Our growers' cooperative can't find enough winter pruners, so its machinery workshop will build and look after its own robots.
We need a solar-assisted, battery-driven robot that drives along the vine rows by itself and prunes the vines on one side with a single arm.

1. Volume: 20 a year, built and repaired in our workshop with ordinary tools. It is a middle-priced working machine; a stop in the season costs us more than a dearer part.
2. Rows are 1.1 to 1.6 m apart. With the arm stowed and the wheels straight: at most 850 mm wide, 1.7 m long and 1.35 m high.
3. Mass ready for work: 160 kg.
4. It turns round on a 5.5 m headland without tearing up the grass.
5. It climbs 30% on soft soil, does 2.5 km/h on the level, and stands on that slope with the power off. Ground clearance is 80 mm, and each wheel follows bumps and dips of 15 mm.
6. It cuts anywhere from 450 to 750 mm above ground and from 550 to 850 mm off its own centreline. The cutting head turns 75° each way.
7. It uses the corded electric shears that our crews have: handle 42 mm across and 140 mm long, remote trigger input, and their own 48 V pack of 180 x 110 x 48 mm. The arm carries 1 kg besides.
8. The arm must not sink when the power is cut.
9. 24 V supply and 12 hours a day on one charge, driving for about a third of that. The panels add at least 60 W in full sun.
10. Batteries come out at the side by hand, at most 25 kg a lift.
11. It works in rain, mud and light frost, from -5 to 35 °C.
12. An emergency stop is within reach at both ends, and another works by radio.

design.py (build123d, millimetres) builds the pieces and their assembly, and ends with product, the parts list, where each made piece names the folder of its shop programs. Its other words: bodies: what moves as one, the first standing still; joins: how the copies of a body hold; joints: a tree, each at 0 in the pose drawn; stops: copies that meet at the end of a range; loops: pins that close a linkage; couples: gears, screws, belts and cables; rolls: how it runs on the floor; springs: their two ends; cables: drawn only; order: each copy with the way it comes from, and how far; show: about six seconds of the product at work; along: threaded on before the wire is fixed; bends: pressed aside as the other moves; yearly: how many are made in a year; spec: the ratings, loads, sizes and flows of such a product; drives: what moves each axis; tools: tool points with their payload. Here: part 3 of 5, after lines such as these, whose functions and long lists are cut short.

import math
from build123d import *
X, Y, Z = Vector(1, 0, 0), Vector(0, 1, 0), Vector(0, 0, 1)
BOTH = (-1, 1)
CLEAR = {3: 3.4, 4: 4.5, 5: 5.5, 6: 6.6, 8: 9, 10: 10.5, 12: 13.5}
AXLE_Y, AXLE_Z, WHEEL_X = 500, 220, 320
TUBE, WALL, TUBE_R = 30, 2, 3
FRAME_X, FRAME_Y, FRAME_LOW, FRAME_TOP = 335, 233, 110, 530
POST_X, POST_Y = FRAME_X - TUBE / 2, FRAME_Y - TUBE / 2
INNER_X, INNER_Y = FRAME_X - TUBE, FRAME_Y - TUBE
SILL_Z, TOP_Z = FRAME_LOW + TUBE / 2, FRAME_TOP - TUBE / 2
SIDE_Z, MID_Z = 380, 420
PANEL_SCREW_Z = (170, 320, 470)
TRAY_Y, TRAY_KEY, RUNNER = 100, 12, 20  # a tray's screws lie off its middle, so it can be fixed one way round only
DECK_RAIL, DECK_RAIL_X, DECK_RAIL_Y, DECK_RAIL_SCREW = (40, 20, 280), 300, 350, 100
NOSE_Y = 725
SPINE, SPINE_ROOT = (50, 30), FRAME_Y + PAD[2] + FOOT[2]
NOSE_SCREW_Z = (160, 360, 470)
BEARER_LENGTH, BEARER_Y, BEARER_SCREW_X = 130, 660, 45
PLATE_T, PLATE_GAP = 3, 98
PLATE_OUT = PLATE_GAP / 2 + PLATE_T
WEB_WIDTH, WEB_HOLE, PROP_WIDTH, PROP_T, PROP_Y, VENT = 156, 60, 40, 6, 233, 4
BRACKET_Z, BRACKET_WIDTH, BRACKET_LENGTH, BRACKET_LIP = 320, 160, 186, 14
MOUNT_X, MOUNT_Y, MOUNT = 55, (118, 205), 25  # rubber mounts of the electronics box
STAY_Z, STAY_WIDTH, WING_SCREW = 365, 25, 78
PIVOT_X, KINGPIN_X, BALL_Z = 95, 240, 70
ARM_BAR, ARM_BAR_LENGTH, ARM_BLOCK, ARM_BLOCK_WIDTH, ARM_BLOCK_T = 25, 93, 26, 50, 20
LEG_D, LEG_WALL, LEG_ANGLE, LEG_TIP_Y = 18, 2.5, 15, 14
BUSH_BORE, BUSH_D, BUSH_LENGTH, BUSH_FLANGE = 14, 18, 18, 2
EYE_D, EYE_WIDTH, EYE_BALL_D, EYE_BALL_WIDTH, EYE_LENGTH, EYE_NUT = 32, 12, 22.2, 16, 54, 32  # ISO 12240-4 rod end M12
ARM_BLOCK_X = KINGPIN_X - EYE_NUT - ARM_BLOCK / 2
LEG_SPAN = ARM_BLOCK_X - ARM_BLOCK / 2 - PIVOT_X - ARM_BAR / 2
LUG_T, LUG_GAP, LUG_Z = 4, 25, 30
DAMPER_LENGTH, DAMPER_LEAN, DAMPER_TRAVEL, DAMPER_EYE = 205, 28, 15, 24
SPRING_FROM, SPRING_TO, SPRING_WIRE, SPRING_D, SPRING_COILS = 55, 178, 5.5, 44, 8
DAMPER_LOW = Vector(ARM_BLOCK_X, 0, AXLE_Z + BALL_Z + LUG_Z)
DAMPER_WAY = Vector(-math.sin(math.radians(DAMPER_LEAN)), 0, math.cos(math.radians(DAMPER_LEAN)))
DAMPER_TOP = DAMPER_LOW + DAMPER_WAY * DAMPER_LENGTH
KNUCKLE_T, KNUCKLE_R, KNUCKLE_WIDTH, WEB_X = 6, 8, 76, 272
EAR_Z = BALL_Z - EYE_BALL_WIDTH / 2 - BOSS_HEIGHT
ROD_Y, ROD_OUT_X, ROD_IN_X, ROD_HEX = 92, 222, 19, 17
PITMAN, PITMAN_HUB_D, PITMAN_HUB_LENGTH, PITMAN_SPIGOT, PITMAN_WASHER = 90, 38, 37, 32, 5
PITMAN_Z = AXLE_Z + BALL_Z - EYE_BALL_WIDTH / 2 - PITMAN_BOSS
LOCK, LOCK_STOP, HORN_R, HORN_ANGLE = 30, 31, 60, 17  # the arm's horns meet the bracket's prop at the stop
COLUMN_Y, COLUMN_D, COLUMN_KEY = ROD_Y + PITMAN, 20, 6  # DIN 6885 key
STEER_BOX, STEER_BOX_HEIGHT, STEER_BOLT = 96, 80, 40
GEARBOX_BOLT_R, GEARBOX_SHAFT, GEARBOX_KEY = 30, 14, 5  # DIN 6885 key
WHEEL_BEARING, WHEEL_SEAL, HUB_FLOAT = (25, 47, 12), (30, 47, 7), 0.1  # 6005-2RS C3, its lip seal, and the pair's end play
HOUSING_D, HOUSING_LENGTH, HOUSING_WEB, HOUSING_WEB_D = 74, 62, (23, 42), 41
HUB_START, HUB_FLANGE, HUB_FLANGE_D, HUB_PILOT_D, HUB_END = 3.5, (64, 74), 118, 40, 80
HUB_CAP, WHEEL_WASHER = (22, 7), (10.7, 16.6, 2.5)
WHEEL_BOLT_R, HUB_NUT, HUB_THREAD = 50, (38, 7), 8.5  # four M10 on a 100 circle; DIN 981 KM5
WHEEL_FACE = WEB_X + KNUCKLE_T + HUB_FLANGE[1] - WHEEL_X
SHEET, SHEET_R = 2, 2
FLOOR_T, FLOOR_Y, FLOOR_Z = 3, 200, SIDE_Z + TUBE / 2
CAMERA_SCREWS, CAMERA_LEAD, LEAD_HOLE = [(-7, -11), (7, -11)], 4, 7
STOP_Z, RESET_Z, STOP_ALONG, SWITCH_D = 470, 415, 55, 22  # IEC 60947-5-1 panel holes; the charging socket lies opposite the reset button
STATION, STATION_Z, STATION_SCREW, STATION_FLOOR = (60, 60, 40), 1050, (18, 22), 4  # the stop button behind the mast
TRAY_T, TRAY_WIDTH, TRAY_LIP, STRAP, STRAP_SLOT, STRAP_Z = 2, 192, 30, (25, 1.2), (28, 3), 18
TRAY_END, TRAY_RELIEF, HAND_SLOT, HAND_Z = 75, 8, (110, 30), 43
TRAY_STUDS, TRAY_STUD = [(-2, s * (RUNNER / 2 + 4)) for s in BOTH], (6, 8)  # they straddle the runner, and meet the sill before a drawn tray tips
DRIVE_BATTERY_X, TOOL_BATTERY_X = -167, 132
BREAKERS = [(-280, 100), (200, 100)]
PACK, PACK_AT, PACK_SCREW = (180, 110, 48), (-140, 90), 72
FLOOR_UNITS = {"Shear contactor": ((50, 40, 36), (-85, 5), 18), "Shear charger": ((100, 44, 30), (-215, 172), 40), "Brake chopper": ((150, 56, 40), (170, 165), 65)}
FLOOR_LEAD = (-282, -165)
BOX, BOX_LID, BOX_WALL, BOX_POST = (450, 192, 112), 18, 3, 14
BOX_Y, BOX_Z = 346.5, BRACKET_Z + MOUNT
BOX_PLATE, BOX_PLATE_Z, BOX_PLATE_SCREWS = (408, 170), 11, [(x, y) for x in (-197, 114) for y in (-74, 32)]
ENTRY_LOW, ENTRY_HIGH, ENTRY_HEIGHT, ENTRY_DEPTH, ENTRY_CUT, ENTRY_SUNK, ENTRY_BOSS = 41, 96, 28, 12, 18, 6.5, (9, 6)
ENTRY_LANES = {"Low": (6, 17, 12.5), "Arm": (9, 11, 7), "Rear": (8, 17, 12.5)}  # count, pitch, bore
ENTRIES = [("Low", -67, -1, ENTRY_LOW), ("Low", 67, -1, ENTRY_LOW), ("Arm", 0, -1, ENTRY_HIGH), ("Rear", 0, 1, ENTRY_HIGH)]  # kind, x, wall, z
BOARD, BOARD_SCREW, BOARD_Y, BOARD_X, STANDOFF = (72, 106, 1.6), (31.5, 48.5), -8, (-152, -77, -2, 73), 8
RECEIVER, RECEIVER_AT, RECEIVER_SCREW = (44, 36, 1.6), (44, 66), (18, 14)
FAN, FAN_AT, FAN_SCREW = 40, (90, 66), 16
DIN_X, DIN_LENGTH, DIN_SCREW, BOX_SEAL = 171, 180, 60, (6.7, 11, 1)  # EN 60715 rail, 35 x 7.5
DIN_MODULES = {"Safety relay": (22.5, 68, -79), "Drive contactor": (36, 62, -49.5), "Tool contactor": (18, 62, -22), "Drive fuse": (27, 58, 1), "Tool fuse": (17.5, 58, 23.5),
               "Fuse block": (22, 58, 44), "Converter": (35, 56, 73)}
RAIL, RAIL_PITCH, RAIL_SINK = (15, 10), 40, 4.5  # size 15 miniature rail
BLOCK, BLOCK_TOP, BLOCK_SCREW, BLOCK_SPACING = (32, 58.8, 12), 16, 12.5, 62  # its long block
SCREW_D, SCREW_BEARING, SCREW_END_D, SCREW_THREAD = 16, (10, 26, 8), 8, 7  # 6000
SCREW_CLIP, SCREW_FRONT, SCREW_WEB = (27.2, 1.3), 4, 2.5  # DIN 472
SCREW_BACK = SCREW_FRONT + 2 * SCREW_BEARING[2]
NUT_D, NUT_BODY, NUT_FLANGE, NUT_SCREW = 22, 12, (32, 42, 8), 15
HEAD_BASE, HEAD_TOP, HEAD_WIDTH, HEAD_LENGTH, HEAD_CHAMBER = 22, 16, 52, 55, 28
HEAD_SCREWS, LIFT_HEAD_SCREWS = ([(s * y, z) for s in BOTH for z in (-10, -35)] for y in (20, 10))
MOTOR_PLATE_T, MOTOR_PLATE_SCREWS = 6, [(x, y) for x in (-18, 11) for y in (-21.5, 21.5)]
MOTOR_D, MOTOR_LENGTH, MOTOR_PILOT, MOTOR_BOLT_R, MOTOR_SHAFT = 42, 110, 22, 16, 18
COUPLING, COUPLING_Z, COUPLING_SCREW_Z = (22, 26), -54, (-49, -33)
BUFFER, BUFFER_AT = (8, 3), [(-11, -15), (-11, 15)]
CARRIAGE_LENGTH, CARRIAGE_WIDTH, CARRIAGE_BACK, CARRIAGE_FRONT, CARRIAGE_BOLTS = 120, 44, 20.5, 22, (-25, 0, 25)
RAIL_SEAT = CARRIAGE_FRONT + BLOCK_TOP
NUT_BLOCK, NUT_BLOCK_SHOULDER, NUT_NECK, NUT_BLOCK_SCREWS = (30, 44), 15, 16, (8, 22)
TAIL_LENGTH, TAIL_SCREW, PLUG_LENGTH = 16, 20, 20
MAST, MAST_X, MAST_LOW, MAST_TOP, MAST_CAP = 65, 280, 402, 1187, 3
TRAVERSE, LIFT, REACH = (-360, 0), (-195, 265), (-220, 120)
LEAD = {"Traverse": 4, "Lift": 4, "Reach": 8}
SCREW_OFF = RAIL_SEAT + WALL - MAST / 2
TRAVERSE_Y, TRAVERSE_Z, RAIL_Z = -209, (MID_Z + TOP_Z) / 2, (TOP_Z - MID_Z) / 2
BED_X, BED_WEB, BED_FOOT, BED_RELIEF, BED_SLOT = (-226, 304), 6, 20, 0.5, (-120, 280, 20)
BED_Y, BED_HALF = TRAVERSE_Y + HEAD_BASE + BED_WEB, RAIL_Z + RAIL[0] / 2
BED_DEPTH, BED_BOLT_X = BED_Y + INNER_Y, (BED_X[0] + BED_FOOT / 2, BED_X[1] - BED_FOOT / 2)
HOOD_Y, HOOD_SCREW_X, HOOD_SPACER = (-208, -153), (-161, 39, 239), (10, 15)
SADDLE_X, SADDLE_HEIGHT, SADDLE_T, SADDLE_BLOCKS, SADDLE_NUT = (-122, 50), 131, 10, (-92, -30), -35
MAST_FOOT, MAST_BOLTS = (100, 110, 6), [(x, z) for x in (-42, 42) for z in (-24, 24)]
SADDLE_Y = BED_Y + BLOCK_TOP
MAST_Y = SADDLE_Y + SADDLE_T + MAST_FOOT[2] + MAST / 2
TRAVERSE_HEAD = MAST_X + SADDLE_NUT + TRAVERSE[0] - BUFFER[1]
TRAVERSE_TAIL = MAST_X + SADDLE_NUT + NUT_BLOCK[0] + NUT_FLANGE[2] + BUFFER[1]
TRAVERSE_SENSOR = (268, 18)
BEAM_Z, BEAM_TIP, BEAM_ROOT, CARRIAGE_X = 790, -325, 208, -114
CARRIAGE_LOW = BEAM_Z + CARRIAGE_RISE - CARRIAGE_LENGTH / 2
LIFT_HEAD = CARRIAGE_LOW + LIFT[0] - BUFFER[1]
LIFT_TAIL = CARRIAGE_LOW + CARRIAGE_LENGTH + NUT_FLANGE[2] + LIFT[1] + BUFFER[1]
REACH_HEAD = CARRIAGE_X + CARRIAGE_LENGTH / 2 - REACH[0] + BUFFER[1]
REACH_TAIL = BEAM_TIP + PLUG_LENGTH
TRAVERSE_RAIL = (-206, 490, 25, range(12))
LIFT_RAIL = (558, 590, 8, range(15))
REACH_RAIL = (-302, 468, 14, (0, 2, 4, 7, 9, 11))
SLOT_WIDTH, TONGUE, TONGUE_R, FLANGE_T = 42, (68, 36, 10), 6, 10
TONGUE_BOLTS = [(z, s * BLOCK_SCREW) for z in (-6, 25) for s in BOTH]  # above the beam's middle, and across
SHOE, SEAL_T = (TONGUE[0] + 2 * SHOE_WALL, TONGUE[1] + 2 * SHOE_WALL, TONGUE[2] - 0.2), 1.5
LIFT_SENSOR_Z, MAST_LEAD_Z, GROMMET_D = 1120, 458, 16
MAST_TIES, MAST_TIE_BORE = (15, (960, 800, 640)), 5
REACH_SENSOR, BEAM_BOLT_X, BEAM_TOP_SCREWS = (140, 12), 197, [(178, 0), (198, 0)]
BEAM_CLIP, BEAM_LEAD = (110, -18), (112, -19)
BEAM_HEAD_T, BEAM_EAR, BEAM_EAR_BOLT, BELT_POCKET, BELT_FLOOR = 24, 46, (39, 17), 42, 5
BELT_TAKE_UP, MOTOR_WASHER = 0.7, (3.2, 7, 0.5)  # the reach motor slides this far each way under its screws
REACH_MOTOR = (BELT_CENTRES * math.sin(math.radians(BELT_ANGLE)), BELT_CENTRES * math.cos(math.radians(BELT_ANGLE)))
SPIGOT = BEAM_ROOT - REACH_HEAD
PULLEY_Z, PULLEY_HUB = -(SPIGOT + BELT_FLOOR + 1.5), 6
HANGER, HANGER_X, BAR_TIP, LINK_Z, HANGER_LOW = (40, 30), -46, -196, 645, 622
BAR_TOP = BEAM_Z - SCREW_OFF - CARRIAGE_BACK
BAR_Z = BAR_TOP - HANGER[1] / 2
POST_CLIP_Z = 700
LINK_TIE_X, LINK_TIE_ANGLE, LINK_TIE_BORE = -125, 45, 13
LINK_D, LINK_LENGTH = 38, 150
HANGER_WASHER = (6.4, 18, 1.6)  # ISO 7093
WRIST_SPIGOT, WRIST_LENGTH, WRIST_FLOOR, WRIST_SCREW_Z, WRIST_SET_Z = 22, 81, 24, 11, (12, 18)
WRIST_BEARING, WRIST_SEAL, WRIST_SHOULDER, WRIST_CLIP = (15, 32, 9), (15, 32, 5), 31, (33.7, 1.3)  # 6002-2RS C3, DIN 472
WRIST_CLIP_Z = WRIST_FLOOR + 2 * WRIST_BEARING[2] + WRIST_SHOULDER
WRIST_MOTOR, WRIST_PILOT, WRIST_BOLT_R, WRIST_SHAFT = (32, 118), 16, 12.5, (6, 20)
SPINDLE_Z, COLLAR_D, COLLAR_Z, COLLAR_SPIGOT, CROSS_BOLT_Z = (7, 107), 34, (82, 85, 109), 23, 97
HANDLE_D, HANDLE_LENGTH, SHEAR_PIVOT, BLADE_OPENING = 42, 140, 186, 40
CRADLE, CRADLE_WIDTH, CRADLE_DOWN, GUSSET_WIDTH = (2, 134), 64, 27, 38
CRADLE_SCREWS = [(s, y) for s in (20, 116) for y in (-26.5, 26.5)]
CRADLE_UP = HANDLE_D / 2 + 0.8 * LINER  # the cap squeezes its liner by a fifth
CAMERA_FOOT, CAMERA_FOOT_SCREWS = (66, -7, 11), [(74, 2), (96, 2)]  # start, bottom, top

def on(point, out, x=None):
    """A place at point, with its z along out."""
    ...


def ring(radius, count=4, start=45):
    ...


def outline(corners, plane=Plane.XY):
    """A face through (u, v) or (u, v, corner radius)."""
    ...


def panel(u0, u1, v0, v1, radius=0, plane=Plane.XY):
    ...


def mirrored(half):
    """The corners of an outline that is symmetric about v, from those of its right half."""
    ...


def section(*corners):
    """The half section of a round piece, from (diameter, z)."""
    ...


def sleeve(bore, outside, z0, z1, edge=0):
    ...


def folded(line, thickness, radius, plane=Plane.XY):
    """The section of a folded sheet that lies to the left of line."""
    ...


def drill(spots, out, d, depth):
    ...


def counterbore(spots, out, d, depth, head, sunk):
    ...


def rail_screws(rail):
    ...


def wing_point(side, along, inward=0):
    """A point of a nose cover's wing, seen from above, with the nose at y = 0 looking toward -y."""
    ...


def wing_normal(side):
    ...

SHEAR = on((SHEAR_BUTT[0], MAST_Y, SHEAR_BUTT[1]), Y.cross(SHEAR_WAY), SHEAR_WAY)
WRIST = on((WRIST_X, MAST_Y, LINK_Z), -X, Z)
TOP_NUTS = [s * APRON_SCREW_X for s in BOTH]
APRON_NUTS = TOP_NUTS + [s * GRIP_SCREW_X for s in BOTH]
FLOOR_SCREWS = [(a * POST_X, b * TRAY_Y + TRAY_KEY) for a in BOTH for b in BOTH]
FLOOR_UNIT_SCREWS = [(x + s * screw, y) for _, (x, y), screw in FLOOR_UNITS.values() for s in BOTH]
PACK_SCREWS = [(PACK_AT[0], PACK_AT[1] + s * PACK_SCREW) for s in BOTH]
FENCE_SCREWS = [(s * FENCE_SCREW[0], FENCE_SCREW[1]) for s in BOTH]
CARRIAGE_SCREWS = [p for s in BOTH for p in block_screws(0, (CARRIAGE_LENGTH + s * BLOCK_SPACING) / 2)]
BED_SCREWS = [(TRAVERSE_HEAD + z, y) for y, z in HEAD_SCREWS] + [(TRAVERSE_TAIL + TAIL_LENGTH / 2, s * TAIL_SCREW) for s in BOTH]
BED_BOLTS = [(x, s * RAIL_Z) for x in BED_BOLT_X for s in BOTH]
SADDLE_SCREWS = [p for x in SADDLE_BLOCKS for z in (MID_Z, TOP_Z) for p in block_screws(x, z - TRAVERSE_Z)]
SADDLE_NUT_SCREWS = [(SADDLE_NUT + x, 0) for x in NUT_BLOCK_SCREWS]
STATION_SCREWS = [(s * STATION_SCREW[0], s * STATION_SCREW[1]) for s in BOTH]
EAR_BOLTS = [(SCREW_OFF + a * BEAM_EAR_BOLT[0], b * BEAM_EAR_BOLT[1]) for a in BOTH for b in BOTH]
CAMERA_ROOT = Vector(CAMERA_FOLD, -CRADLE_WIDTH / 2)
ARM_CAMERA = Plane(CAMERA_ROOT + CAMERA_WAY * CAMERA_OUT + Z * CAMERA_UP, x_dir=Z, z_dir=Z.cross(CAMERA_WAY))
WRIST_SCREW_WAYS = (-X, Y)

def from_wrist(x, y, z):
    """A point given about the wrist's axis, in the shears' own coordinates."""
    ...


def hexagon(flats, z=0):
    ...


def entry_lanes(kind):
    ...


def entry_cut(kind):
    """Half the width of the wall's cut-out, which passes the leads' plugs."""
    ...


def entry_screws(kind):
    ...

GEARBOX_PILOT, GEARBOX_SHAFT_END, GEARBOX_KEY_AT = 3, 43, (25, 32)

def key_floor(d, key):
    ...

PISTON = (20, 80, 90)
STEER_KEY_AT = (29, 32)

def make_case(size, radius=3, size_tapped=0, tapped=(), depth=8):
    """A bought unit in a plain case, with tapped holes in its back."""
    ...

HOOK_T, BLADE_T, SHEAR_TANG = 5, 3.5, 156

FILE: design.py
def make_station_button():
    with BuildPart() as part:
        revolve(section((0, 0), (30, 0), (30, 9), (20, 9), (20, 18), (40, 18), (40, 25, 3), (24, 31, 12), (0, 31)))
    return part.part


def make_floor_unit(name):
    size, _, screw = FLOOR_UNITS[name]
    return make_case(size, 4, 4, [(s * screw, 0) for s in BOTH])


def make_breaker():
    with BuildPart() as part:
        revolve(section((0, -22), (SWITCH_D, -22), (SWITCH_D, 0), (46, 0), (44, 7), (0, 7)))
        extrude(panel(-19, 19, -5, 5, 4), 22)
    return part.part


def make_switch_nut():
    with BuildPart() as part:
        extrude(hexagon(27), 5)
        drill([(0, 0, 5)], Z, SWITCH_D, 5)
    return part.part


def make_rubber_mount():
    with BuildPart() as part:
        revolve(section((0, 0), (MOUNT, 0), (MOUNT, 2), (MOUNT - 3, MOUNT / 2, 20), (MOUNT, MOUNT - 2), (MOUNT, MOUNT), (0, MOUNT)))
        drill([(0, 0, MOUNT)], Z, 6, 9)
        drill([(0, 0, 0)], -Z, 6, 9)
    return part.part


def lanes_of(wanted):
    return [Vector(x + lane, side * BOX[1] / 2, z) for kind, x, side, z in ENTRIES if kind == wanted for lane in entry_lanes(kind)]


LOW_LANES, ARM_LANES, REAR_LANES = (lanes_of(kind) for kind in ENTRY_LANES)
ENTRY_SCREWS = {side: [Vector(x + u, side * BOX[1] / 2, z) for kind, x, wall, z in ENTRIES if wall == side for u in entry_screws(kind)] for side in BOTH}
ENTRY_TAP = 7.5
LID_SCREWS = [(a * (BOX[0] - BOX_POST) / 2, b * (BOX[1] - BOX_POST) / 2) for a in BOTH for b in BOTH]
BOX_MOUNTS = [(s * MOUNT_X, AXLE_Y - y - BOX_Y) for s in BOTH for y in MOUNT_Y]


def box_shell(height):
    x, y = BOX[0] / 2, BOX[1] / 2
    room = [(x - BOX_POST, BOX_WALL - y), (x - BOX_POST, BOX_POST - y, 4), (x - BOX_WALL, BOX_POST - y), (x - BOX_WALL, y - BOX_POST), (x - BOX_POST, y - BOX_POST, 4), (x - BOX_POST, y - BOX_WALL)]
    extrude(panel(-x, x, -y, y, 6), height)
    extrude(outline(mirrored(room), Plane.XY.offset(BOX_WALL)), height, mode=Mode.SUBTRACT)


def make_box():
    with BuildPart() as part:
        box_shell(BOX[2])
        with Locations(*BOX_PLATE_SCREWS):
            Cylinder(5, BOX_PLATE_Z, align=(Align.CENTER, Align.CENTER, Align.MIN))
        drill([(*p, BOX_PLATE_Z) for p in BOX_PLATE_SCREWS], Z, 4, 8)
        drill([(*p, BOX[2]) for p in LID_SCREWS], Z, 4, 12)
        drill([(*p, BOX_WALL) for p in BOX_MOUNTS], Z, CLEAR[6], BOX_WALL)
        for kind, x, side, z in ENTRIES:
            extrude(panel(-entry_cut(kind), entry_cut(kind), -ENTRY_CUT / 2, ENTRY_CUT / 2, 3, Plane((x, side * BOX[1] / 2, z), X, Y * side)), -BOX_WALL, mode=Mode.SUBTRACT)
        for side, spots in ENTRY_SCREWS.items():
            with Locations(*[on(spot, Y * -side) for spot in spots]):
                Cylinder(ENTRY_BOSS[0] / 2, BOX_WALL + ENTRY_BOSS[1], align=(Align.CENTER, Align.CENTER, Align.MIN))
            drill(spots, Y * side, 4, ENTRY_TAP)
    return part.part


def make_box_lid():
    """Drawn on its back, without the seal that is foamed into its rim"""
    with BuildPart() as part:
        box_shell(BOX_LID)
        counterbore(LID_SCREWS, -Z, CLEAR[4], BOX_LID, 8, 6)
    return part.part


DIN_HEIGHT = 7.5


def make_din_rail():
    with BuildPart() as part:
        extrude(folded([(-17.5, DIN_HEIGHT - 1), (-13.5, DIN_HEIGHT - 1), (-13.5, 0), (13.5, 0), (13.5, DIN_HEIGHT - 1), (17.5, DIN_HEIGHT - 1)], 1, 0, Plane.XZ), DIN_LENGTH / 2, both=True)
        drill([(0, s * DIN_SCREW, 1) for s in BOTH], Z, CLEAR[4], 1)
    return part.part


def make_din_module(name):
    width, height, _ = DIN_MODULES[name]
    top, lip = DIN_HEIGHT, DIN_HEIGHT - 1
    half = [(17.5, top), (17.5, lip), (15.5, lip), (15.5, lip - 2), (40, lip - 2), (40, height - 18), (22.5, height - 18), (22.5, height)]
    with BuildPart() as part:
        extrude(outline(mirrored(half), Plane.XZ), width / 2, both=True)
    return part.part


def make_receiver():
    with BuildPart() as part:
        extrude(panel(-RECEIVER[0] / 2, RECEIVER[0] / 2, -RECEIVER[1] / 2, RECEIVER[1] / 2, 2), RECEIVER[2])
        extrude(panel(-8, 8, -6, 6), RECEIVER[2] + 2.4)
        drill([(s * RECEIVER_SCREW[0], s * RECEIVER_SCREW[1], RECEIVER[2]) for s in BOTH], Z, 3.2, RECEIVER[2])
    return part.part


def make_fan():
    with BuildPart() as part:
        extrude(panel(-FAN / 2, FAN / 2, -FAN / 2, FAN / 2, 3), 10)
        revolve(sleeve(18, FAN - 3, 0, 10), mode=Mode.SUBTRACT)
        with Locations((0, 0, 5)):
            with PolarLocations(14, 7):
                Box(12, 8, 0.8, rotation=(40, 0, 0))
        drill([(*p, 10) for p in ring(FAN_SCREW * math.sqrt(2))], Z, CLEAR[3], 10)
    return part.part


# Where each copy lies, what it moves with, what it is joined to, and the order in which it goes in.
# Screws in metal that have no lock nut or wedge washer go in with medium threadlocker, which isn't listed as a join

PLACES, BODIES, SCREWS = {}, {"frame": []}, {}
JOINS, JOINTS, LOOPS, STOPS, COUPLES, SPRINGS, BENDS, DRIVES, ROLLING = ([] for _ in range(9))


def listed(vector):
    return [round(v, 4) + 0 for v in Vector(vector)]


class Bench:
    """Steps of assembly, given about one place: of the robot itself, or of a group that is built aside."""

    def __init__(self, name, at=Location(), body="frame"):
        self.name, self.at, self.body, self.steps = name, at, body, []

    def aside(self, name, at=Location(), body=None):
        return Bench(name, self.at * at, body or self.body)

    def point(self, *point):
        return listed((self.at * Pos(Vector(*point))).position)

    def way(self, way):
        return listed(Vector(self.point(way)) - self.at.position)

    def copy(self, piece, place=Location(), body=None):
        PLACES.setdefault(piece, []).append(self.at * place)
        name = f"{piece}-{len(PLACES[piece])}"
        BODIES.setdefault(body or self.body, []).append(name)
        return name

    def step(self, names, *moves, **words):
        """moves lead from the copies' place outward."""
        if len(moves) == 1:
            words |= {"from": self.way(moves[0].normalized()), "travel": round(moves[0].length, 1)}
        elif moves:
            words["path"] = [self.way(move) for move in moves]
        self.steps.append({"put": names, **words})

    def put(self, piece, places, *moves, body=None, in_place=None, **joins):
        names = [self.copy(piece, place, body) for place in (places if isinstance(places, list) else [places])]
        self.step(names, *moves, **({"in_place": in_place} if in_place else {}))
        for how, others in joins.items():
            JOINS.extend([name, other, how] for name in names for other in (others if isinstance(others, list) else [others]))
        return names if isinstance(places, list) else names[0]

    def unit(self, parts, *moves):
        """The parts of one bought unit, each as (piece, place, body)."""
        names = [self.copy(*part) for part in parts]
        self.step(names, *moves)
        return names

    def screws(self, kind, d, length, spots, out, body=None, travel=None, then=None):
        piece = f"{kind} M{d}x{length}"
        SCREWS[piece] = (kind, d, length)
        return self.put(piece, [on(spot, out) for spot in spots], out * (travel or length + 5), *([] if then is None else [then]), body=body)

    def rivet_nuts(self, wall, spots, out, size=5):
        self.put(f"Rivet nut M{size}", [on(spot, out) for spot in spots], out * 15, crimp=wall)

    def bearing(self, name, place, move, seat, turning):
        inner, outer = self.unit([(f"{name} inner ring", place, turning), (f"{name} outer ring", place, None)], move)
        JOINS.append([outer, seat, "press"])
        return inner

    def take(self, group, *moves):
        self.steps.append({"group": group.name, "steps": group.steps})
        self.step([f"@{group.name}"], *moves)

    def joint(self, name, kind, base, moves, at, axis, **words):
        JOINTS.append({"name": name, "type": kind, "on": base, "moves": moves, "at": self.point(at), "axis": self.way(axis), **words})

    def loop(self, first, second, at, axis, **words):
        LOOPS.append({"between": [first, second], "at": self.point(at), "axis": self.way(axis), **words})


def drive(joint, by, rated, peak, speed, brake=False):
    DRIVES.append({"joint": joint, "by": by, "rated": rated, "peak": peak, "speed": speed, "brake": brake})


def end_place(end):
    """About an axle, with +y toward the middle of the robot; end is -1 for the near one."""
    return Pos(0, end * AXLE_Y, 0) * Rot(0, 0, 90 + 90 * end)

def weld_frame(b):
    """TIG, in a jig; the holes for the rivet nuts and the pads' threads are drilled afterwards."""
    sides, nuts = [], []
    for end in BOTH:
        at = lambda z: Pos(0, end * POST_Y, z) * Rot(0, 0, 90 + 90 * end)
        turns = {-1: (270, 0), 1: (180, 90)}[end]
        places = [Pos(s * POST_X, end * POST_Y, FRAME_LOW) * Rot(0, 0, a) for s, a in zip(BOTH, turns)]
        if end < 0:
            sill = b.put("Cross tube", at(SILL_Z))
            posts = b.put("Frame post", places, Y * -40, weld=sill)
            middle, top = b.put("Rail tube", [at(MID_Z), at(TOP_Z)], Y * -40, weld=posts)
            nuts += [(tube, [(x, -INNER_Y, z) for x in BED_BOLT_X], Y, 6) for tube, z in ((middle, MID_Z), (top, TOP_Z))]
            sides = [b.put("Side tube", [Pos(s * POST_X, 0, z) * Rot(0, 0, 90) for z in (SILL_Z, SIDE_Z)], Y * 40, weld=post) for s, post in zip(BOTH, posts)]
            b.put("Tray runner", [Pos(0, s * TRAY_Y, FRAME_LOW + TUBE - RUNNER / 2) for s in BOTH], Z * 30, weld=[tubes[0] for tubes in sides])
        else:
            posts = [b.put("Frame post", place, Y * 40, weld=tubes) for place, tubes in zip(places, sides)]
            sill, apron, top = (b.put(piece, at(z), Y * 40, weld=posts) for piece, z in (("Cross tube", SILL_Z), ("Apron tube", MID_Z), ("Top tube", TOP_Z)))
            nuts += [(tube, [(x, INNER_Y, z) for x in spots], -Y) for tube, z, spots in ((apron, MID_Z, APRON_NUTS), (top, TOP_Z, TOP_NUTS))]
        for z, tube in ((SILL_Z, sill), (TOP_Z, top)):
            b.put("Frame pad", on((0, end * FRAME_Y, z), Y * end, X), Y * (20 * end), weld=tube)
        rails = b.put("Deck rail", [Pos(s * DECK_RAIL_X, end * DECK_RAIL_Y, FRAME_TOP + DECK_RAIL[1] / 2) * Rot(0, 0, 90) for s in BOTH], Z * 30, weld=top)
        for s, post, rail in zip(BOTH, posts, rails):
            nuts += [(post, [Vector(s * POST_X, end * POST_Y, z) + out * (TUBE / 2) for z in PANEL_SCREW_Z], out) for out in (X * s, Y * end)]
            nuts.append((rail, [(s * DECK_RAIL_X, end * DECK_RAIL_Y + t * DECK_RAIL_SCREW, FRAME_TOP + DECK_RAIL[1]) for t in BOTH], Z))
    for s, tubes in zip(BOTH, sides):
        nuts += [(tube, [(s * POST_X, t * TRAY_Y + TRAY_KEY, z + TUBE / 2) for t in BOTH], Z) for tube, z in zip(tubes, (SILL_Z, SIDE_Z))]
    for words in nuts:
        b.rivet_nuts(*words)


def weld_subframe(b, end):
    """MIG, in a jig that holds the suspension plates a pivot sleeve's length apart."""
    nose = AXLE_Y - NOSE_Y
    spine = lambda z: Pos(0, nose, z) * Rot(0, 0, 90)
    lower = b.put("Spine", spine(SILL_Z))
    inner, outer = (on((0, y, 0), -Y, X) for y in (PLATE_OUT, -PLATE_GAP / 2))
    plates = [b.put("Suspension plate", inner, Y * (nose - PLATE_OUT - 10), weld=lower)]
    webs = [b.put("Pivot web", Pos(0, 0, FRAME_LOW + SPINE[1]), Z * 20, weld=[lower, *plates]), b.put("Pivot web", Pos(0, 0, BRACKET_Z - PLATE_T), Y * -20, weld=plates)]
    plates.append(b.put("Suspension plate", outer, Y * (nose + PLATE_GAP / 2 - 10), weld=[lower, *webs]))
    tie = b.put("Nose tie", Pos(0, nose + SPINE[1], BRACKET_Z - SPINE[1] / 2) * Rot(0, 0, 90), Y * -20, weld=plates[1])
    post = b.put("Nose post", Pos(0, nose + SPINE[1] / 2, FRAME_LOW + SPINE[1]), Y * -40, weld=[lower, tie])
    upper = b.put("Spine", spine(TOP_Z), Z * 40, weld=[post, *plates])
    for z, tube in ((SILL_Z, lower), (TOP_Z, upper)):
        b.put("Spine foot", on((0, AXLE_Y - SPINE_ROOT, z), Y, X), Y * 20, weld=tube)
    bearer = b.put("Deck bearer", Pos(0, AXLE_Y - BEARER_Y, FRAME_TOP + DECK_RAIL[1] / 2), Z * 30, weld=upper)
    stay = b.put("Wing stay", Pos(0, nose, STAY_Z), Y * 20, X * 160, weld=post)
    if end > 0:
        toe = b.put("Toe plate", Pos(0, 0, AXLE_Z + EAR_Z - KNUCKLE_T), Y * 10, X * 160, weld=plates[0])
        b.put("Ball boss", [Pos(s * ROD_IN_X, ROD_Y, AXLE_Z + EAR_Z) for s in BOTH], Z * 15, X * 160, weld=toe)
    bracket = b.put("End bracket", Pos(0, 0, BRACKET_Z), Y * 3, X * 220, weld=plates[0])
    b.put("Bracket prop", on((0, PROP_Y, 0), -Y, X), X * 120, weld=[lower, bracket])
    for place, plate in zip((inner, outer), plates):
        b.put("Plate grommet", place, Y * -10, X * 260, snap=plate)
    b.rivet_nuts(post, [(0, nose, z) for z in NOSE_SCREW_Z], -Y)
    b.rivet_nuts(bearer, [(s * BEARER_SCREW_X, AXLE_Y - BEARER_Y, FRAME_TOP + DECK_RAIL[1]) for s in BOTH], Z)
    for s in BOTH:
        b.rivet_nuts(stay, [wing_point(s, WING_SCREW, SHEET) + Vector(0, nose, STAY_Z)], wing_normal(s))
    return upper


def build_screw_drive(b, axis, span, start, moving):
    """A lead screw with its nut, carriage, bearings and motor; start is where the carriage begins.

    The tail bearing is pressed on by its inner ring while the screw's drive end is still bare and stands on the anvil; its block or plug slides over it last.
    """
    title, turning = axis.capitalize(), f"{axis} screw"
    length = NUT_BLOCK[0] if axis == "traverse" else CARRIAGE_LENGTH
    screw, nut = b.unit([(f"{title} screw", Location(), turning), (f"{title} nut", Pos(0, 0, start + length), moving)])
    carriage = b.put("Nut block" if axis == "traverse" else "Carriage", Pos(0, 0, start), Z * -(start + length + 70), body=moving)
    b.screws("Countersunk screw", 4, 16, [(0, s * NUT_SCREW, start + length + NUT_FLANGE[2]) for s in BOTH], Z, moving)
    if axis != "traverse":
        b.put("Rail block", [on((RAIL_SEAT, 0, start + (length + s * BLOCK_SPACING) / 2), -X, Z) for s in BOTH], X * 20, body=moving)
        b.screws("Cap screw", 3, 35, [(11 - CARRIAGE_BACK, y, start + z) for y, z in CARRIAGE_SCREWS], -X, moving)
    inner, _ = b.unit([("Screw bearing inner ring", Pos(0, 0, span), turning), ("Screw bearing outer ring", Pos(0, 0, span), None)], Z * 15)
    JOINS.append([inner, screw, "press"])

    h = b.aside(f"{axis} head")
    head = h.put({"traverse": "Drive head", "lift": "Lift head", "reach": "Beam head"}[axis], Location())
    for z in (-SCREW_BACK, SCREW_BEARING[2] - SCREW_BACK):
        JOINS.append([h.bearing("Screw bearing", Pos(0, 0, z), Z * 25, head, turning), screw, "press"])  # a push fit, clamped by the lock nut
    h.put("Screw circlip", Pos(0, 0, -SCREW_FRONT), Z * 10, snap=head)
    buffers = h.put("Buffer", [on((*p, 0), -Z) for p in BUFFER_AT], Z * 10, glue=head)
    b.take(h, Z * -70)
    b.put("Screw lock nut", on((0, 0, -SCREW_BACK), -Z), Z * -50, body=turning)

    if axis != "reach":
        b.put("Coupling", Pos(0, 0, COUPLING_Z), Z * -35, body=turning)
        m = b.aside(f"{axis} motor", Pos(0, 0, -HEAD_LENGTH - MOTOR_PLATE_T))
        kind = "Lift motor" if axis == "lift" else "Screw motor"
        motor = m.unit([(kind, Location(), None), (f"{kind} shaft", Location(), turning)])
        m.put("Motor plate", Location(), Z * 25)
        m.screws("Countersunk screw", 3, 10, [(*p, MOTOR_PLATE_T) for p in ring(MOTOR_BOLT_R)], Z)
        b.take(m, Z * -25)
        b.screws("Cap screw", 3, 12, [(*p, -HEAD_LENGTH - MOTOR_PLATE_T) for p in MOTOR_PLATE_SCREWS], -Z)
        b.screws("Set screw", 4, 6, [(SCREW_END_D / 2 + 5.5, 0, z) for z in COUPLING_SCREW_Z], X, turning, travel=RAIL_SEAT)
        drive(axis, motor, 400, 800, 50, brake=axis == "lift")

    t = b.aside(f"{axis} tail", Pos(0, 0, span))
    block = t.put("Tail block" if axis == "traverse" else "End plug", Location())
    buffers = buffers + t.put("Buffer", [Pos(*p, 0) for p in BUFFER_AT], Z * -10, glue=block)

    travel, lead = {"traverse": TRAVERSE, "lift": LIFT, "reach": REACH}[axis], LEAD[title]
    b.joint(axis, "slide", b.body, moving, (0, 0, start + length / 2), Z, range=list(travel))
    b.joint(turning, "hinge", b.body, turning, (0, 0, -SCREW_BACK / 2), Z)
    COUPLES.append({"follows": turning, "drive": axis, "ratio": -360 / lead, "between": [screw, nut], "unit": True})
    STOPS.extend([{"joint": axis, "at": travel[0], "between": [carriage, buffers[0]]}, {"joint": axis, "at": travel[1], "between": [nut, buffers[2]]}])
    return t


def fit_reach_motor(b):
    """Beside the beam, with a belt to the screw; it is pushed outward to tension the belt, and its screws are then tightened."""
    motor_at, pulley = Vector(*REACH_MOTOR), Z * PULLEY_Z
    face = on(motor_at - Z * SPIGOT, -Z, Y)
    motor = b.unit([("Screw motor", face, None), ("Screw motor shaft", face, "reach motor")], Z * 30)
    spots = [motor_at + Vector(*p, -SPIGOT - BELT_FLOOR - MOTOR_WASHER[2]) for p in ring(MOTOR_BOLT_R)]
    b.put("Motor washer", [Pos(spot) for spot in spots], Z * -25)
    b.screws("Cap screw", 3, 12, spots, -Z, travel=35)
    ends = ((pulley, -X, "reach screw"), (motor_at + pulley, Y, "reach motor"))
    g = b.aside("belt on its pulleys")
    pulleys = g.unit([("Pulley", on(at, -Z, out), body) for at, out, body in ends])
    belt = g.put("Belt", on(pulley - Z * (PULLEY_HUB + 1.5), -Z, motor_at), in_place="threaded")
    b.take(g, Z * -25)
    for at, out, body in ends:
        b.screws("Set screw", 3, 5, [at - Z * (PULLEY_HUB / 2) + out * (SCREW_END_D / 2 + 4.5)], out, body, travel=40)
    b.joint("reach motor", "hinge", b.body, "reach motor", motor_at + pulley, Z)
    COUPLES.append({"follows": "reach motor", "drive": "reach screw", "between": pulleys[::-1], "belt": belt})
    drive("reach", motor, 250, 500, 100)


def fit_traverse(b):
    """Built and run on the bench, on its own bed; with the mast off, it comes out of the bay by four screws."""
    t = b.aside("traverse", on((0, BED_Y, TRAVERSE_Z), Y, X))
    bed = t.put("Traverse bed", Location())
    for y in (RAIL_Z, -RAIL_Z):
        t.put("Traverse rail", Pos(TRAVERSE_RAIL[0], y), Z * 20)
        t.screws("Cap screw", 3, 12, [(x, y, RAIL[1] - RAIL_SINK) for x in rail_screws(TRAVERSE_RAIL)], Z)
    for x in SADDLE_BLOCKS[::-1]:
        t.put("Rail block", [Pos(MAST_X + x, y) for y in (RAIL_Z, -RAIL_Z)], X * (TRAVERSE_RAIL[0] - MAST_X - x - 35), Z * 40, body="mast")
    t.put("Home sensor", on((*TRAVERSE_SENSOR, -BED_WEB), -Z, Y), Z * -30)
    t.screws("Countersunk screw", 4, 10, [TRAVERSE_SENSOR], Z)
    d = t.aside("traverse drive", on((TRAVERSE_HEAD, 0, -BED_WEB - HEAD_BASE), X, -Z))
    tail = build_screw_drive(d, "traverse", TRAVERSE_TAIL - TRAVERSE_HEAD, MAST_X + SADDLE_NUT - TRAVERSE_HEAD, "mast")
    d.take(tail, Z * 20)
    t.take(d, Z * -50)
    t.screws("Button screw", 5, 16, BED_SCREWS, Z)
    seal = t.put("Bed seal", Rot(0, 0, -90), Z * 20, glue=bed)
    BENDS.append([seal, "Nut block-1"])
    b.take(t, Y * 60)
    b.screws("Cap screw", 6, 35, [(x, BED_Y, TRAVERSE_Z + z) for x, z in BED_BOLTS], Y)
    spots = [Vector(x, BED_Y - BED_DEPTH / 2, TRAVERSE_Z + BED_HALF) for x in HOOD_SCREW_X]
    b.put("Hood spacer", [Pos(spot) for spot in spots], Z * 20)
    b.put("Rail hood", Pos(0, 0, TRAVERSE_Z + BED_HALF + HOOD_SPACER[1]), Z * 20)
    b.screws("Button screw", 5, 25, [spot + Z * (HOOD_SPACER[1] + SHEET) for spot in spots], Z)
    face = SADDLE_Y + SADDLE_T
    b.put("Saddle", on((MAST_X, SADDLE_Y, TRAVERSE_Z), Y, X), Y * 30, body="mast")
    b.screws("Cap screw", 3, 10, [(MAST_X + x, face - 3.5, TRAVERSE_Z + z) for x, z in SADDLE_SCREWS], Y, "mast")
    b.screws("Cap screw", 5, 16, [(MAST_X + x, face - 5.5, TRAVERSE_Z + z) for x, z in SADDLE_NUT_SCREWS], Y, "mast")


def build_mast(b):
    """About the mast's middle, at the ground. The rail goes in with the drive, its blocks already on it; its screws are tightened with the shoe run along the slot."""
    half = MAST / 2
    mast = b.put("Mast", Location())
    b.put("Mast foot", on((0, -half, TRAVERSE_Z), -Y, X), Y * -20, weld=mast)
    spots = [Vector(x, half, STATION_Z - z) for x, z in STATION_SCREWS]
    b.rivet_nuts(mast, spots, Y, 4)
    b.put("Home sensor", on((0, half - WALL, LIFT_SENSOR_Z), -Y, X), Z * (MAST_TOP - LIFT_SENSOR_Z + 25))
    b.screws("Button screw", 4, 6, [(0, half, LIFT_SENSOR_Z)], Y)
    d = b.aside("lift drive", Pos(-SCREW_OFF, 0, LIFT_HEAD))
    plug = build_screw_drive(d, "lift", LIFT_TAIL - LIFT_HEAD, CARRIAGE_LOW - LIFT_HEAD, "beam")
    d.put("Lift rail", on((RAIL_SEAT, 0, LIFT_RAIL[0] - LIFT_HEAD), -X, Z), Z * (LIFT_RAIL[1] + 20))
    b.take(d, Z * (MAST_LOW - MAST_TOP))
    b.screws("Button screw", 4, 8, [(half, 0, z) for z in rail_screws(LIFT_RAIL)], X)
    b.screws("Button screw", 5, 12, [(half, y, LIFT_HEAD + z) for y, z in LIFT_HEAD_SCREWS], X)
    station = on((0, half, STATION_Z), Y, X)
    b.unit([("Stop station", station, None), ("Station button", station * Pos(0, 0, STATION[2]), None)], Y * 20)
    b.screws("Cap screw", 4, 12, [spot + Y * STATION_FLOOR for spot in spots], Y, travel=STATION[2] + 15)
    b.put("Mast tie", [on((MAST_TIES[0], half, z), Y, Z) for z in MAST_TIES[1]], Y * 10, glue=mast)
    b.take(plug, Z * 50)
    for s in BOTH:
        b.screws("Cap screw", 6, 12, [(0, s * half, LIFT_TAIL + PLUG_LENGTH / 2)], Y * s)
    b.put("Mast cap", Pos(0, 0, MAST_TOP), Z * 20, press=mast)
    b.put("Grommet", on((-SCREW_OFF, half, MAST_LEAD_Z), Y), Y * 10, snap=mast)
    face = BEAM_ROOT + BEAM_HEAD_T - MAST_X
    seal = b.put("Slot seal", on((-half, 0, 0), -X, -Y), X * -10, glue=mast)
    f = b.aside("beam flange", on((face, 0, BEAM_Z - SCREW_OFF), -X, Z), "beam")
    flange = f.put("Beam flange", Location())
    shoe = f.put("Slot shoe", Pos(SCREW_OFF, 0, -FLANGE_T - SHOE[2]), Z * -15, press=flange)
    b.take(f, X * -20)
    bolts = b.screws("Countersunk screw", 6, 35, [(face, y, BEAM_Z + z) for z, y in TONGUE_BOLTS], -X, "beam")
    BENDS.extend([seal, other] for other in (shoe, flange, *bolts))  # only the shoe touches the lips; tongue and bolts travel inside it


def build_beam(b):
    """About the beam's middle line."""
    half = MAST / 2
    beam = b.put("Beam", Location())
    b.put("Small grommet", Pos(*BEAM_LEAD, half), Z * 10, snap=beam)
    b.put("Reach rail", on((REACH_RAIL[0], 0, half - WALL), -Z, X), Z * -70)
    b.screws("Button screw", 4, 8, [(x, 0, half) for x in rail_screws(REACH_RAIL)], Z)
    b.put("Home sensor", on((REACH_SENSOR[0], WALL - half, REACH_SENSOR[1]), Y, Z), Z * -60)
    b.screws("Button screw", 4, 6, [(REACH_SENSOR[0], -half, REACH_SENSOR[1])], -Y)
    b.put("Cable clip", on((BEAM_CLIP[0], half, BEAM_CLIP[1]), Y, -X), Y * 20)
    b.screws("Button screw", 4, 10, [(BEAM_CLIP[0], half + 2, BEAM_CLIP[1])], Y)
    b.put("Lock nut M4", on((BEAM_CLIP[0], half - WALL, BEAM_CLIP[1]), -Y), Y * -10, Z * -30)
    head = on((REACH_HEAD, 0, -SCREW_OFF), -X, Z)
    d = b.aside("reach drive", head)
    plug = build_screw_drive(d, "reach", REACH_HEAD - REACH_TAIL, REACH_HEAD - CARRIAGE_X - CARRIAGE_LENGTH / 2, "hanger")
    b.take(d, X * (BEAM_ROOT - BEAM_TIP))
    b.screws("Button screw", 5, 12, [(*p, half) for p in BEAM_TOP_SCREWS], Z)
    b.take(plug, X * -30)
    for s in BOTH:
        b.screws("Button screw", 8, 12, [(BEAM_BOLT_X, s * half, 0)], Y * s)
        b.screws("Button screw", 6, 12, [(BEAM_TIP + PLUG_LENGTH / 2, s * half, 0)], Y * s)
    within(b, head, fit_reach_motor)


def fit_camera(b, place, housing, plate):
    """place: on the face of the plate that carries it, with y up."""
    out = (place * Pos(Z)).position - place.position
    b.put("Small grommet", place * Pos(0, CAMERA_LEAD, 0), out * 10, snap=plate)
    c = b.aside(f"camera {len(PLACES.get('Camera', [])) + 1}", place)
    shell = c.put(housing, Location())
    c.put("Camera", Pos(0, 1, 0), Z * -30, glue=shell)
    b.take(c, out * 20)
    b.put("Tapping screw", [place * on((*p, -SHEET), -Z) for p in CAMERA_SCREWS], out * -15)


LINK_TIE = Pos(LINK_TIE_X, MAST_Y, LINK_Z) * Rot(-LINK_TIE_ANGLE, 0, 0) * Pos(0, 0, LINK_D / 2)
POST_CLIP = Vector(HANGER_X, MAST_Y + HANGER[0] / 2, POST_CLIP_Z)


def build_hanger(b):
    bar = b.put("Hanger bar", Pos(HANGER_X, MAST_Y, BAR_Z))
    post = b.put("Hanger post", Pos(HANGER_X, MAST_Y, BAR_Z), Z * -40, weld=bar)
    link = b.put("Link tube", WRIST, X * -20, weld=post)
    b.put("Bar cap", on((BAR_TIP, MAST_Y, BAR_Z), -X, Y), X * -20, press=bar)
    b.put("Link tie", LINK_TIE, Z * 10 + Y * 10, glue=link)
    b.rivet_nuts(post, [POST_CLIP], Y, 4)
    b.put("Cable clip", on(POST_CLIP, Y, -X), Y * 20)
    b.screws("Cap screw", 4, 12, [POST_CLIP + Y * 2], Y)
    b.put("Grommet", on((HANGER_X + HANGER[1] / 2, MAST_Y, LINK_Z), X), X * 10, snap=post)
    b.put("Grommet", on((HANGER_X - HANGER[1] / 2, MAST_Y, LINK_Z), -X), X * -(LINK_LENGTH + 10), snap=post)


def fit_wrist(b):
    w = b.aside("wrist drive", WRIST, "hanger")
    housing = w.put("Wrist housing", Location())
    motor = w.unit([("Wrist motor", Location(), None), ("Wrist motor shaft", Location(), "wrist")], Z * -30)
    w.screws("Cap screw", 3, 25, [(*p, WRIST_FLOOR - 4) for p in ring(WRIST_BOLT_R)], Z, travel=WRIST_LENGTH + 10)
    s = w.aside("wrist spindle")
    spindle = s.put("Wrist spindle", Location(), body="wrist")
    for z, move in ((WRIST_FLOOR, -35), (WRIST_CLIP_Z - WRIST_BEARING[2], 65)):
        JOINS.append([s.bearing("Wrist bearing", Pos(0, 0, z), Z * move, housing, "wrist"), spindle, "press"])
    w.take(s, Z * WRIST_LENGTH)
    w.screws("Set screw", 4, 5, [(WRIST_SHAFT[0] / 2 + 4.5, 0, z) for z in WRIST_SET_Z], X, "wrist", travel=20)
    w.put("Wrist circlip", Pos(0, 0, WRIST_CLIP_Z), Z * 50, snap=housing)
    w.put("Wrist seal", Pos(0, 0, WRIST_LENGTH - WRIST_SEAL[2]), Z * 50, press=housing)
    b.take(w, X * -150)
    for out in WRIST_SCREW_WAYS:
        b.screws("Button screw", 4, 8, [w.point(out * (LINK_D / 2) + Z * WRIST_SCREW_Z)], Vector(w.way(out)), "hanger")
    w.joint("wrist", "hinge", "hanger", "wrist", (0, 0, (WRIST_FLOOR + WRIST_CLIP_Z) / 2), Z, range=[-90, 90])
    drive("wrist", motor, 4, 6, 90)

    c = b.aside("shears", SHEAR, "wrist")
    cradle = c.put("Cradle", Location())
    c.put("Threaded insert", [Pos(*p, CRADLE_UP) for p in CRADLE_SCREWS], Z * 15, press=cradle)
    c.put("Wrist collar", SHEAR.inverse() * WRIST, from_wrist(0, 0, 0) - from_wrist(0, 0, 30), glue=cradle)
    pivot = Pos(SHEAR_PIVOT, 0, 0)
    shears = c.unit([("Shear handle", Location(), None), ("Shear head", Location(), None), ("Shear hook", pivot, None), ("Shear blade", pivot * Rot(0, 0, BLADE_OPENING), "blade")], Z * 50)
    k = c.aside("shear cap", Pos(0, 0, CRADLE_UP))
    cap = k.put("Shear cap", Location())
    k.put("Cap liner", on((HANDLE_LENGTH / 2, 0, 0), -Z, X), Z * -20, glue=cap)
    c.take(k, Z * 20)
    c.screws("Button screw", 4, 10, [(*p, CRADLE_UP + SHEET) for p in CRADLE_SCREWS], Z)
    e = c.aside("arm camera")
    fit_camera(e, Location(ARM_CAMERA), "Arm camera housing", e.put("Camera plate", Location()))
    c.take(e, Y * -20)
    c.put("Tapping screw", [on((s, CAMERA_ROOT.Y - WALL, z), -Y) for s, z in CAMERA_FOOT_SCREWS], Y * -15)
    c.joint("blade", "hinge", "wrist", "blade", (SHEAR_PIVOT, 0, BLADE_T / 2), Z, range=[-BLADE_OPENING, 0])
    drive("blade", [shears[0], shears[3]], 60, 120, 120)
    b.take(c, X * -45)
    bolt = Vector(w.point(0, 0, CROSS_BOLT_Z))
    b.screws("Cap screw", 5, 45, [bolt - Y * (GUSSET_WIDTH / 2)], -Y, "wrist")
    b.put("Lock nut M5", on(bolt + Y * (GUSSET_WIDTH / 2), Y), Y * 15, body="wrist")


def fit_arm(b):
    mast = b.aside("mast", Pos(MAST_X, MAST_Y, 0), "mast")
    build_mast(mast)
    b.take(mast, Y * 30, Z * 200)
    b.screws("Cap screw", 6, 16, [(MAST_X + x, MAST_Y - MAST / 2, TRAVERSE_Z + z) for x, z in MAST_BOLTS], Y, "mast", travel=150, then=Z * 250)
    beam = b.aside("beam", Pos(0, MAST_Y, BEAM_Z), "beam")
    build_beam(beam)
    b.take(beam, X * -40)
    b.screws("Cap screw", 6, 35, [(BEAM_ROOT, MAST_Y + y, BEAM_Z - SCREW_OFF + x) for x, y in EAR_BOLTS], -X, "beam")
    hanger = b.aside("hanger", body="hanger")
    build_hanger(hanger)
    b.take(hanger, Z * -20)
    spots = [Vector(CARRIAGE_X + x, MAST_Y, BAR_TOP - WALL - HANGER_WASHER[2]) for x in CARRIAGE_BOLTS]
    b.put("Hanger washer", [Pos(spot) for spot in spots], Z * -40, body="hanger")
    b.screws("Cap screw", 6, 12, spots, -Z, "hanger", travel=50)
    fit_wrist(b)
    b.put("Cable fence", Pos(0, 0, FLOOR_Z + FLOOR_T), Z * 60)
    b.screws("Button screw", 5, 12, [(*p, FLOOR_Z + FLOOR_T + SHEET) for p in FENCE_SCREWS], Z)


def fit_rod_end(b, place, out, ball_body):
    """With its lock nut on it, screwed in against out."""
    e = b.aside(f"rod end {len(PLACES.get('Rod end', [])) + 1}", place)
    e.unit([("Rod end", Location(), None), ("Rod end ball", Location(), ball_body)])
    e.put("Jam nut", on((-EYE_NUT, 0, 0), X), X * -30)
    b.take(e, out * 30)


def build_wishbone(b, knuckle, lugs):
    """About the pivot's height. The block's shoulder lies away from the knuckle."""
    bar = b.put("Wishbone bar", on((PIVOT_X, 0, 0), Y, X))
    spread = LEG_TIP_Y + LEG_SPAN / 2 * math.tan(math.radians(LEG_ANGLE))
    middle = PIVOT_X + (ARM_BAR + LEG_SPAN) / 2
    legs = b.put("Wishbone leg", [Rot(90 + 90 * s, 0, 0) * Pos(middle, -spread, 0) * Rot(0, 0, LEG_ANGLE) for s in BOTH], X * 20, weld=bar)
    ball = Pos(KINGPIN_X, 0, 0) * Rot(0 if lugs else 180, 0, 0)
    block = b.put("Wishbone block", ball, X * 20, weld=legs)
    if lugs:
        b.put("Damper lug", [on((ARM_BLOCK_X, y, 0), -Y, X) for y in (-LUG_GAP / 2, LUG_GAP / 2 + LUG_T)], Z * 20, weld=block)
    for s in BOTH:
        b.put("Bush", on((PIVOT_X, s * (ARM_BAR_LENGTH / 2 + BUSH_FLANGE), 0), Y * s), Y * (25 * s), press=bar)
    b.put("Pivot sleeve", on((PIVOT_X, -PLATE_GAP / 2, 0), Y), Y * (PLATE_GAP + 5), body="frame")
    mouth = Z * (-20 if lugs else 20)
    outer, _ = b.unit([("Ball joint ring", ball, None), ("Ball joint ball", ball, knuckle)], mouth)
    JOINS.append([outer, block, "press"])
    b.put("Ball joint circlip", ball * on((0, 0, -EYE_WIDTH / 2), -Z, Y), mouth, snap=block)


def build_wheel_drive(b, name, hand):
    """About the axle's height."""
    wheel = f"{name} wheel"
    knuckle = b.put("Right knuckle" if hand > 0 else "Left knuckle", Location())
    b.put("Ball boss", [Pos(KINGPIN_X, 0, EAR_Z), Pos(ROD_OUT_X, hand * ROD_Y, EAR_Z)], Z * 15, weld=knuckle)
    b.put("Ball boss", on((KINGPIN_X, 0, -EAR_Z), -Z), Z * -15, weld=knuckle)
    face = on((WEB_X + KNUCKLE_T, 0, 0), X, Z)
    g = b.aside(f"{name} gearmotor", face)
    socket_back = Rot(0, 0, -90 * b.way(Y)[1])
    motor = g.unit([("Wheel gearbox", Location(), None), ("Wheel gearbox shaft", Location(), wheel), ("Wheel brake", socket_back, None), ("Wheel motor", Location(), None)])
    g.put("Wheel key", Pos(key_floor(GEARBOX_SHAFT, GEARBOX_KEY), 0, GEARBOX_KEY_AT[0]), X * 10, body=wheel)
    b.take(g, X * -80)
    h = b.aside(f"{name} hub", face)
    housing = h.put("Hub housing", Location())
    rings = [h.bearing("Wheel bearing", Pos(0, 0, HOUSING_WEB[1]), Z * 25, housing, wheel)]
    h.put("Wheel seal", Pos(0, 0, HOUSING_LENGTH - WHEEL_SEAL[2]), Z * 15, press=housing)
    hub = h.put("Hub", Location(), Z * 65, body=wheel)
    spacer = HOUSING_WEB[0] - HUB_FLOAT
    h.put("Hub spacer", Pos(0, 0, spacer), Z * -50, body=wheel)
    rings.append(h.bearing("Wheel bearing", Pos(0, 0, spacer - WHEEL_BEARING[2]), Z * -30, housing, wheel))
    h.put("Hub nut", Pos(0, 0, spacer - WHEEL_BEARING[2] - HUB_NUT[1]), Z * -20, body=wheel)
    h.put("Hub cap", Pos(0, 0, HUB_END), Z * 15, body=wheel, press=hub)
    JOINS.extend([inner, hub, "press"] for inner in rings)
    b.take(h, X * 55)
    b.screws("Cap screw", 5, 70, [(WEB_X + KNUCKLE_T + HOUSING_LENGTH - 6, *p) for p in ring(GEARBOX_BOLT_R)], X, travel=95)
    drive(wheel, motor[:2], 45, 80, 216, brake=True)


def damper_angle(stroke):
    """The upper wishbone's rise, in degrees, at which the damper is shorter by stroke."""
    pivot = Vector(PIVOT_X, 0, AXLE_Z + BALL_Z)
    low, top = DAMPER_LOW - pivot, DAMPER_TOP - pivot
    return round(low.get_angle(top) - math.degrees(math.acos((low.dot(low) + top.dot(top) - (DAMPER_LENGTH - stroke) ** 2) / (2 * low.length * top.length))), 2)


def pivot_bolts(b, spots, hand, half, length, body=None):
    """Tightened to 25 N m; their plain shanks lie in the sleeves."""
    b.screws("Cap screw", 10, length, [Vector(spot) - Y * (hand * half) for spot in spots], Y * -hand, body)
    b.put("Lock nut M10", [on(Vector(spot) + Y * (hand * half), Y * hand) for spot in spots], Y * (20 * hand), body=body)


def fit_corner(b, name, hand, anchor):
    """About the axle, with +x outward; the middle of the robot lies toward hand * y."""
    upper, lower, knuckle, rod, case, piston, wheel = (f"{name} {part}" for part in ("upper arm", "lower arm", "knuckle", "track rod", "damper body", "damper rod", "wheel"))
    high, low = AXLE_Z + BALL_Z, AXLE_Z - BALL_Z
    lower_arm, upper_arm = b.aside(lower, Pos(0, 0, low), lower), b.aside(upper, Pos(0, 0, high), upper)
    for arm in (lower_arm, upper_arm):
        build_wishbone(arm, knuckle, arm is upper_arm)
    b.take(upper_arm, X * 60)
    d = b.aside(f"{name} damper", on(DAMPER_LOW, DAMPER_WAY, Y.cross(DAMPER_WAY)))
    damper = d.unit([("Damper body", Location(), case), ("Damper rod", Location(), piston), ("Damper spring", Pos(0, 0, SPRING_FROM), case)])
    d.put("Eye sleeve", on((0, -LUG_GAP / 2, 0), Y), Y * 30, body=upper)
    d.put("Pivot sleeve", on((0, -PLATE_GAP / 2, DAMPER_LENGTH), Y), Y * 70)
    for s in BOTH:
        d.put("Damper spacer", on((0, s * LUG_GAP / 2, DAMPER_LENGTH), Y * s), Y * (40 * s))
    b.take(d, X * 80 + Z * 20)
    pivot_bolts(b, [(PIVOT_X, 0, high), DAMPER_TOP], -hand, PLATE_OUT, 120)
    pivot_bolts(b, [DAMPER_LOW], hand, LUG_GAP / 2 + LUG_T, 50, upper)
    corner = b.aside(f"{name} wheel drive", Pos(0, 0, AXLE_Z), knuckle)
    build_wheel_drive(corner, name, hand)
    b.take(corner, Z * -2, X * 250)
    ball = EYE_BALL_WIDTH / 2
    b.screws("Cap screw", 12, 30, [(KINGPIN_X, 0, high + ball)], Z, knuckle)
    b.take(lower_arm, Z * -70)
    pivot_bolts(b, [(PIVOT_X, 0, low)], -hand, PLATE_OUT, 120)
    b.screws("Cap screw", 12, 30, [(KINGPIN_X, 0, low - ball)], -Z, knuckle)
    t = b.aside(rod, Pos(0, hand * ROD_Y, high), rod)
    t.put("Track rod", on(((ROD_OUT_X + ROD_IN_X) / 2, 0, 0), X, Y))
    fit_rod_end(t, Pos(ROD_OUT_X, 0, 0), X, knuckle)
    fit_rod_end(t, Pos(ROD_IN_X, 0, 0) * Rot(0, 0, 180), -X, anchor)
    b.take(t, Z * 4, X * 260)
    b.screws("Cap screw", 12, 30, [(ROD_OUT_X, hand * ROD_Y, high + ball)], Z, knuckle)
    b.screws("Cap screw", 12, 30, [(ROD_IN_X, hand * ROD_Y, high + ball)], Z, anchor, travel=75, then=X * 400)

    swing = [damper_angle(-DAMPER_TRAVEL), damper_angle(DAMPER_TRAVEL)]
    b.joint(f"{name} suspension", "hinge", "frame", upper, (PIVOT_X, 0, high), -Y, range=swing)
    b.joint(lower, "hinge", "frame", lower, (PIVOT_X, 0, low), -Y)
    b.joint(f"{name} kingpin", "ball", upper, knuckle, (KINGPIN_X, 0, high), Z)
    b.joint(rod, "ball", knuckle, rod, (ROD_OUT_X, hand * ROD_Y, high), Z)
    b.joint(f"{name} damper eye", "hinge", upper, case, DAMPER_LOW, Y)
    b.joint(f"{name} damper", "slide", case, piston, DAMPER_LOW + DAMPER_WAY * PISTON[2], DAMPER_WAY)
    JOINTS.append({"name": wheel, "type": "hinge", "on": knuckle, "moves": wheel, "at": b.point(WHEEL_X, 0, AXLE_Z), "axis": [1, 0, 0]})
    b.loop(lower, knuckle, (KINGPIN_X, 0, low), Z, type="ball")
    b.loop(rod, anchor, (ROD_IN_X, hand * ROD_Y, high), Z, type="ball")
    b.loop(piston, "frame", DAMPER_TOP, Y)
    STOPS.extend({"joint": f"{name} suspension", "at": angle, "between": damper[:2]} for angle in swing)
    SPRINGS.append({"copy": damper[2], "from": [case, d.point(0, 0, SPRING_FROM)], "to": [piston, d.point(0, 0, SPRING_TO)]})


def fit_wheel(b, name):
    wheel, place = f"{name} wheel", on((WHEEL_X, 0, AXLE_Z), X, Z)
    ROLLING.append([wheel, b.unit([("Tyre", place, wheel), ("Rim", place, wheel)], X * 130)[0]])
    spots = [Vector(WHEEL_X + WHEEL_FACE + 3, y, AXLE_Z + z) for y, z in ring(WHEEL_BOLT_R, start=0)]
    b.put("Wheel washer", [on(spot, X) for spot in spots], X * 10, body=wheel)
    b.screws("Hex bolt", 10, 16, [spot + X * WHEEL_WASHER[2] for spot in spots], X, wheel)

def fit_steering(b):
    face = Vector(0, COLUMN_Y, BRACKET_Z)
    s = b.aside("steering gearmotor", Pos(face))
    shaft = on((0, 0, 0), -Z, X)
    motor = s.unit([("Steering gearmotor", Location(), None), ("Steering shaft", shaft, "pitman")])
    s.put("Steering key", shaft * Pos(key_floor(COLUMN_D, COLUMN_KEY), 0, STEER_KEY_AT[0]), X * 10, body="pitman")
    b.take(s, Z * 78, X * -200)
    b.screws("Hex bolt", 8, 16, [face + Vector(u * STEER_BOLT, v * STEER_BOLT, -PLATE_T) for u in BOTH for v in BOTH], -Z)
    p = b.aside("pitman arm", Pos(0, COLUMN_Y, PITMAN_Z), "pitman")
    arm = p.put("Pitman arm", Pos(0, 0, -KNUCKLE_T))
    p.put("Pitman hub", Location(), Z * 15, weld=arm)
    p.put("Pitman boss", [Pos(s * ROD_IN_X, -PITMAN, 0) for s in BOTH], Z * 15, weld=arm)
    b.take(p, Z * -55, X * 200)
    under = Vector(p.point(0, 0, -KNUCKLE_T - PITMAN_WASHER)) - b.at.position
    b.put("Pitman washer", Pos(under), Z * -10, body="pitman")
    b.screws("Hex bolt", 8, 20, [under], -Z, "pitman")
    b.joint("steering", "hinge", "frame", "pitman", face, Z, range=[-LOCK, LOCK])
    drive("steering", motor, 80, 140, 14)


def fit_batteries(b):
    """With the side panels off, the plugs pulled and its two screws out, a tray slides out on its runner as far as its studs, and is lifted over the sill."""
    for side in BOTH:
        t = b.aside(f"{ENDS[side]} battery tray", Pos(0, side * TRAY_Y, FRAME_LOW + TUBE))
        tray = t.put("Battery tray", Location())
        t.put("Tray stud", [on((*p, TRAY_T), -Z) for p in TRAY_STUDS], Z * 15, press=tray)
        for bank, x, turn in (("Drive", DRIVE_BATTERY_X, 180), ("Tool", TOOL_BATTERY_X, 0)):
            battery = t.put(f"{bank} battery", Pos(x, 0, TRAY_T) * Rot(0, 0, turn), Z * 40)
            t.put(f"{bank} battery strap", Pos(x, 0, 0) * Rot(0, 0, 90 + 90 * side), in_place="threaded", tie=[battery, tray])
        b.take(t, Z * (TRAY_STUD[1] - TRAY_T + 1), X * -700)
        for s in BOTH:
            b.screws("Button screw", 5, 12, [(s * POST_X, side * TRAY_Y + TRAY_KEY, FRAME_LOW + TUBE + TRAY_T)], Z, travel=TRAY_END + 15, then=X * (50 * s))
    f = b.aside("bay floor", Pos(0, 0, FLOOR_Z))
    floor = f.put("Bay floor", Location())
    f.put("Floor grommet", Pos(*FLOOR_LEAD, FLOOR_T), Z * 10, snap=floor)
    f.rivet_nuts(floor, [(*p, FLOOR_T) for p in PACK_SCREWS + FENCE_SCREWS], Z)
    for unit, (_, at, _) in FLOOR_UNITS.items():
        f.put(unit, Pos(*at, FLOOR_T), Z * 20)
    f.screws("Button screw", 4, 10, FLOOR_UNIT_SCREWS, -Z)
    f.put("Breaker", [Pos(*p, FLOOR_T) for p in BREAKERS], Z * 30)
    f.put("Switch nut", [on((*p, 0), -Z) for p in BREAKERS], Z * -30)
    f.put("Shear battery", Pos(*PACK_AT, FLOOR_T), Z * 20)
    f.put("Pack strap", Pos(*PACK_AT, FLOOR_T), Z * 60)
    f.screws("Button screw", 5, 12, [(*p, FLOOR_T + SHEET) for p in PACK_SCREWS], Z)
    b.take(f, Z * 190)
    b.screws("Button screw", 5, 12, [(*p, FLOOR_Z + FLOOR_T) for p in FLOOR_SCREWS], Z)


BOARD_Z = BOX_PLATE_Z + STANDOFF


def fit_entries(b, wall, *moves):
    for kind, x, side, z in ENTRIES:
        if side == wall:
            b.put(f"{kind} cable entry", on((x, side * BOX[1] / 2, z), Y * side, X), *moves)
    b.screws("Cap screw", 4, 12, [spot + Y * (wall * (ENTRY_DEPTH - ENTRY_SUNK)) for spot in ENTRY_SCREWS[wall]], Y * wall, travel=20)
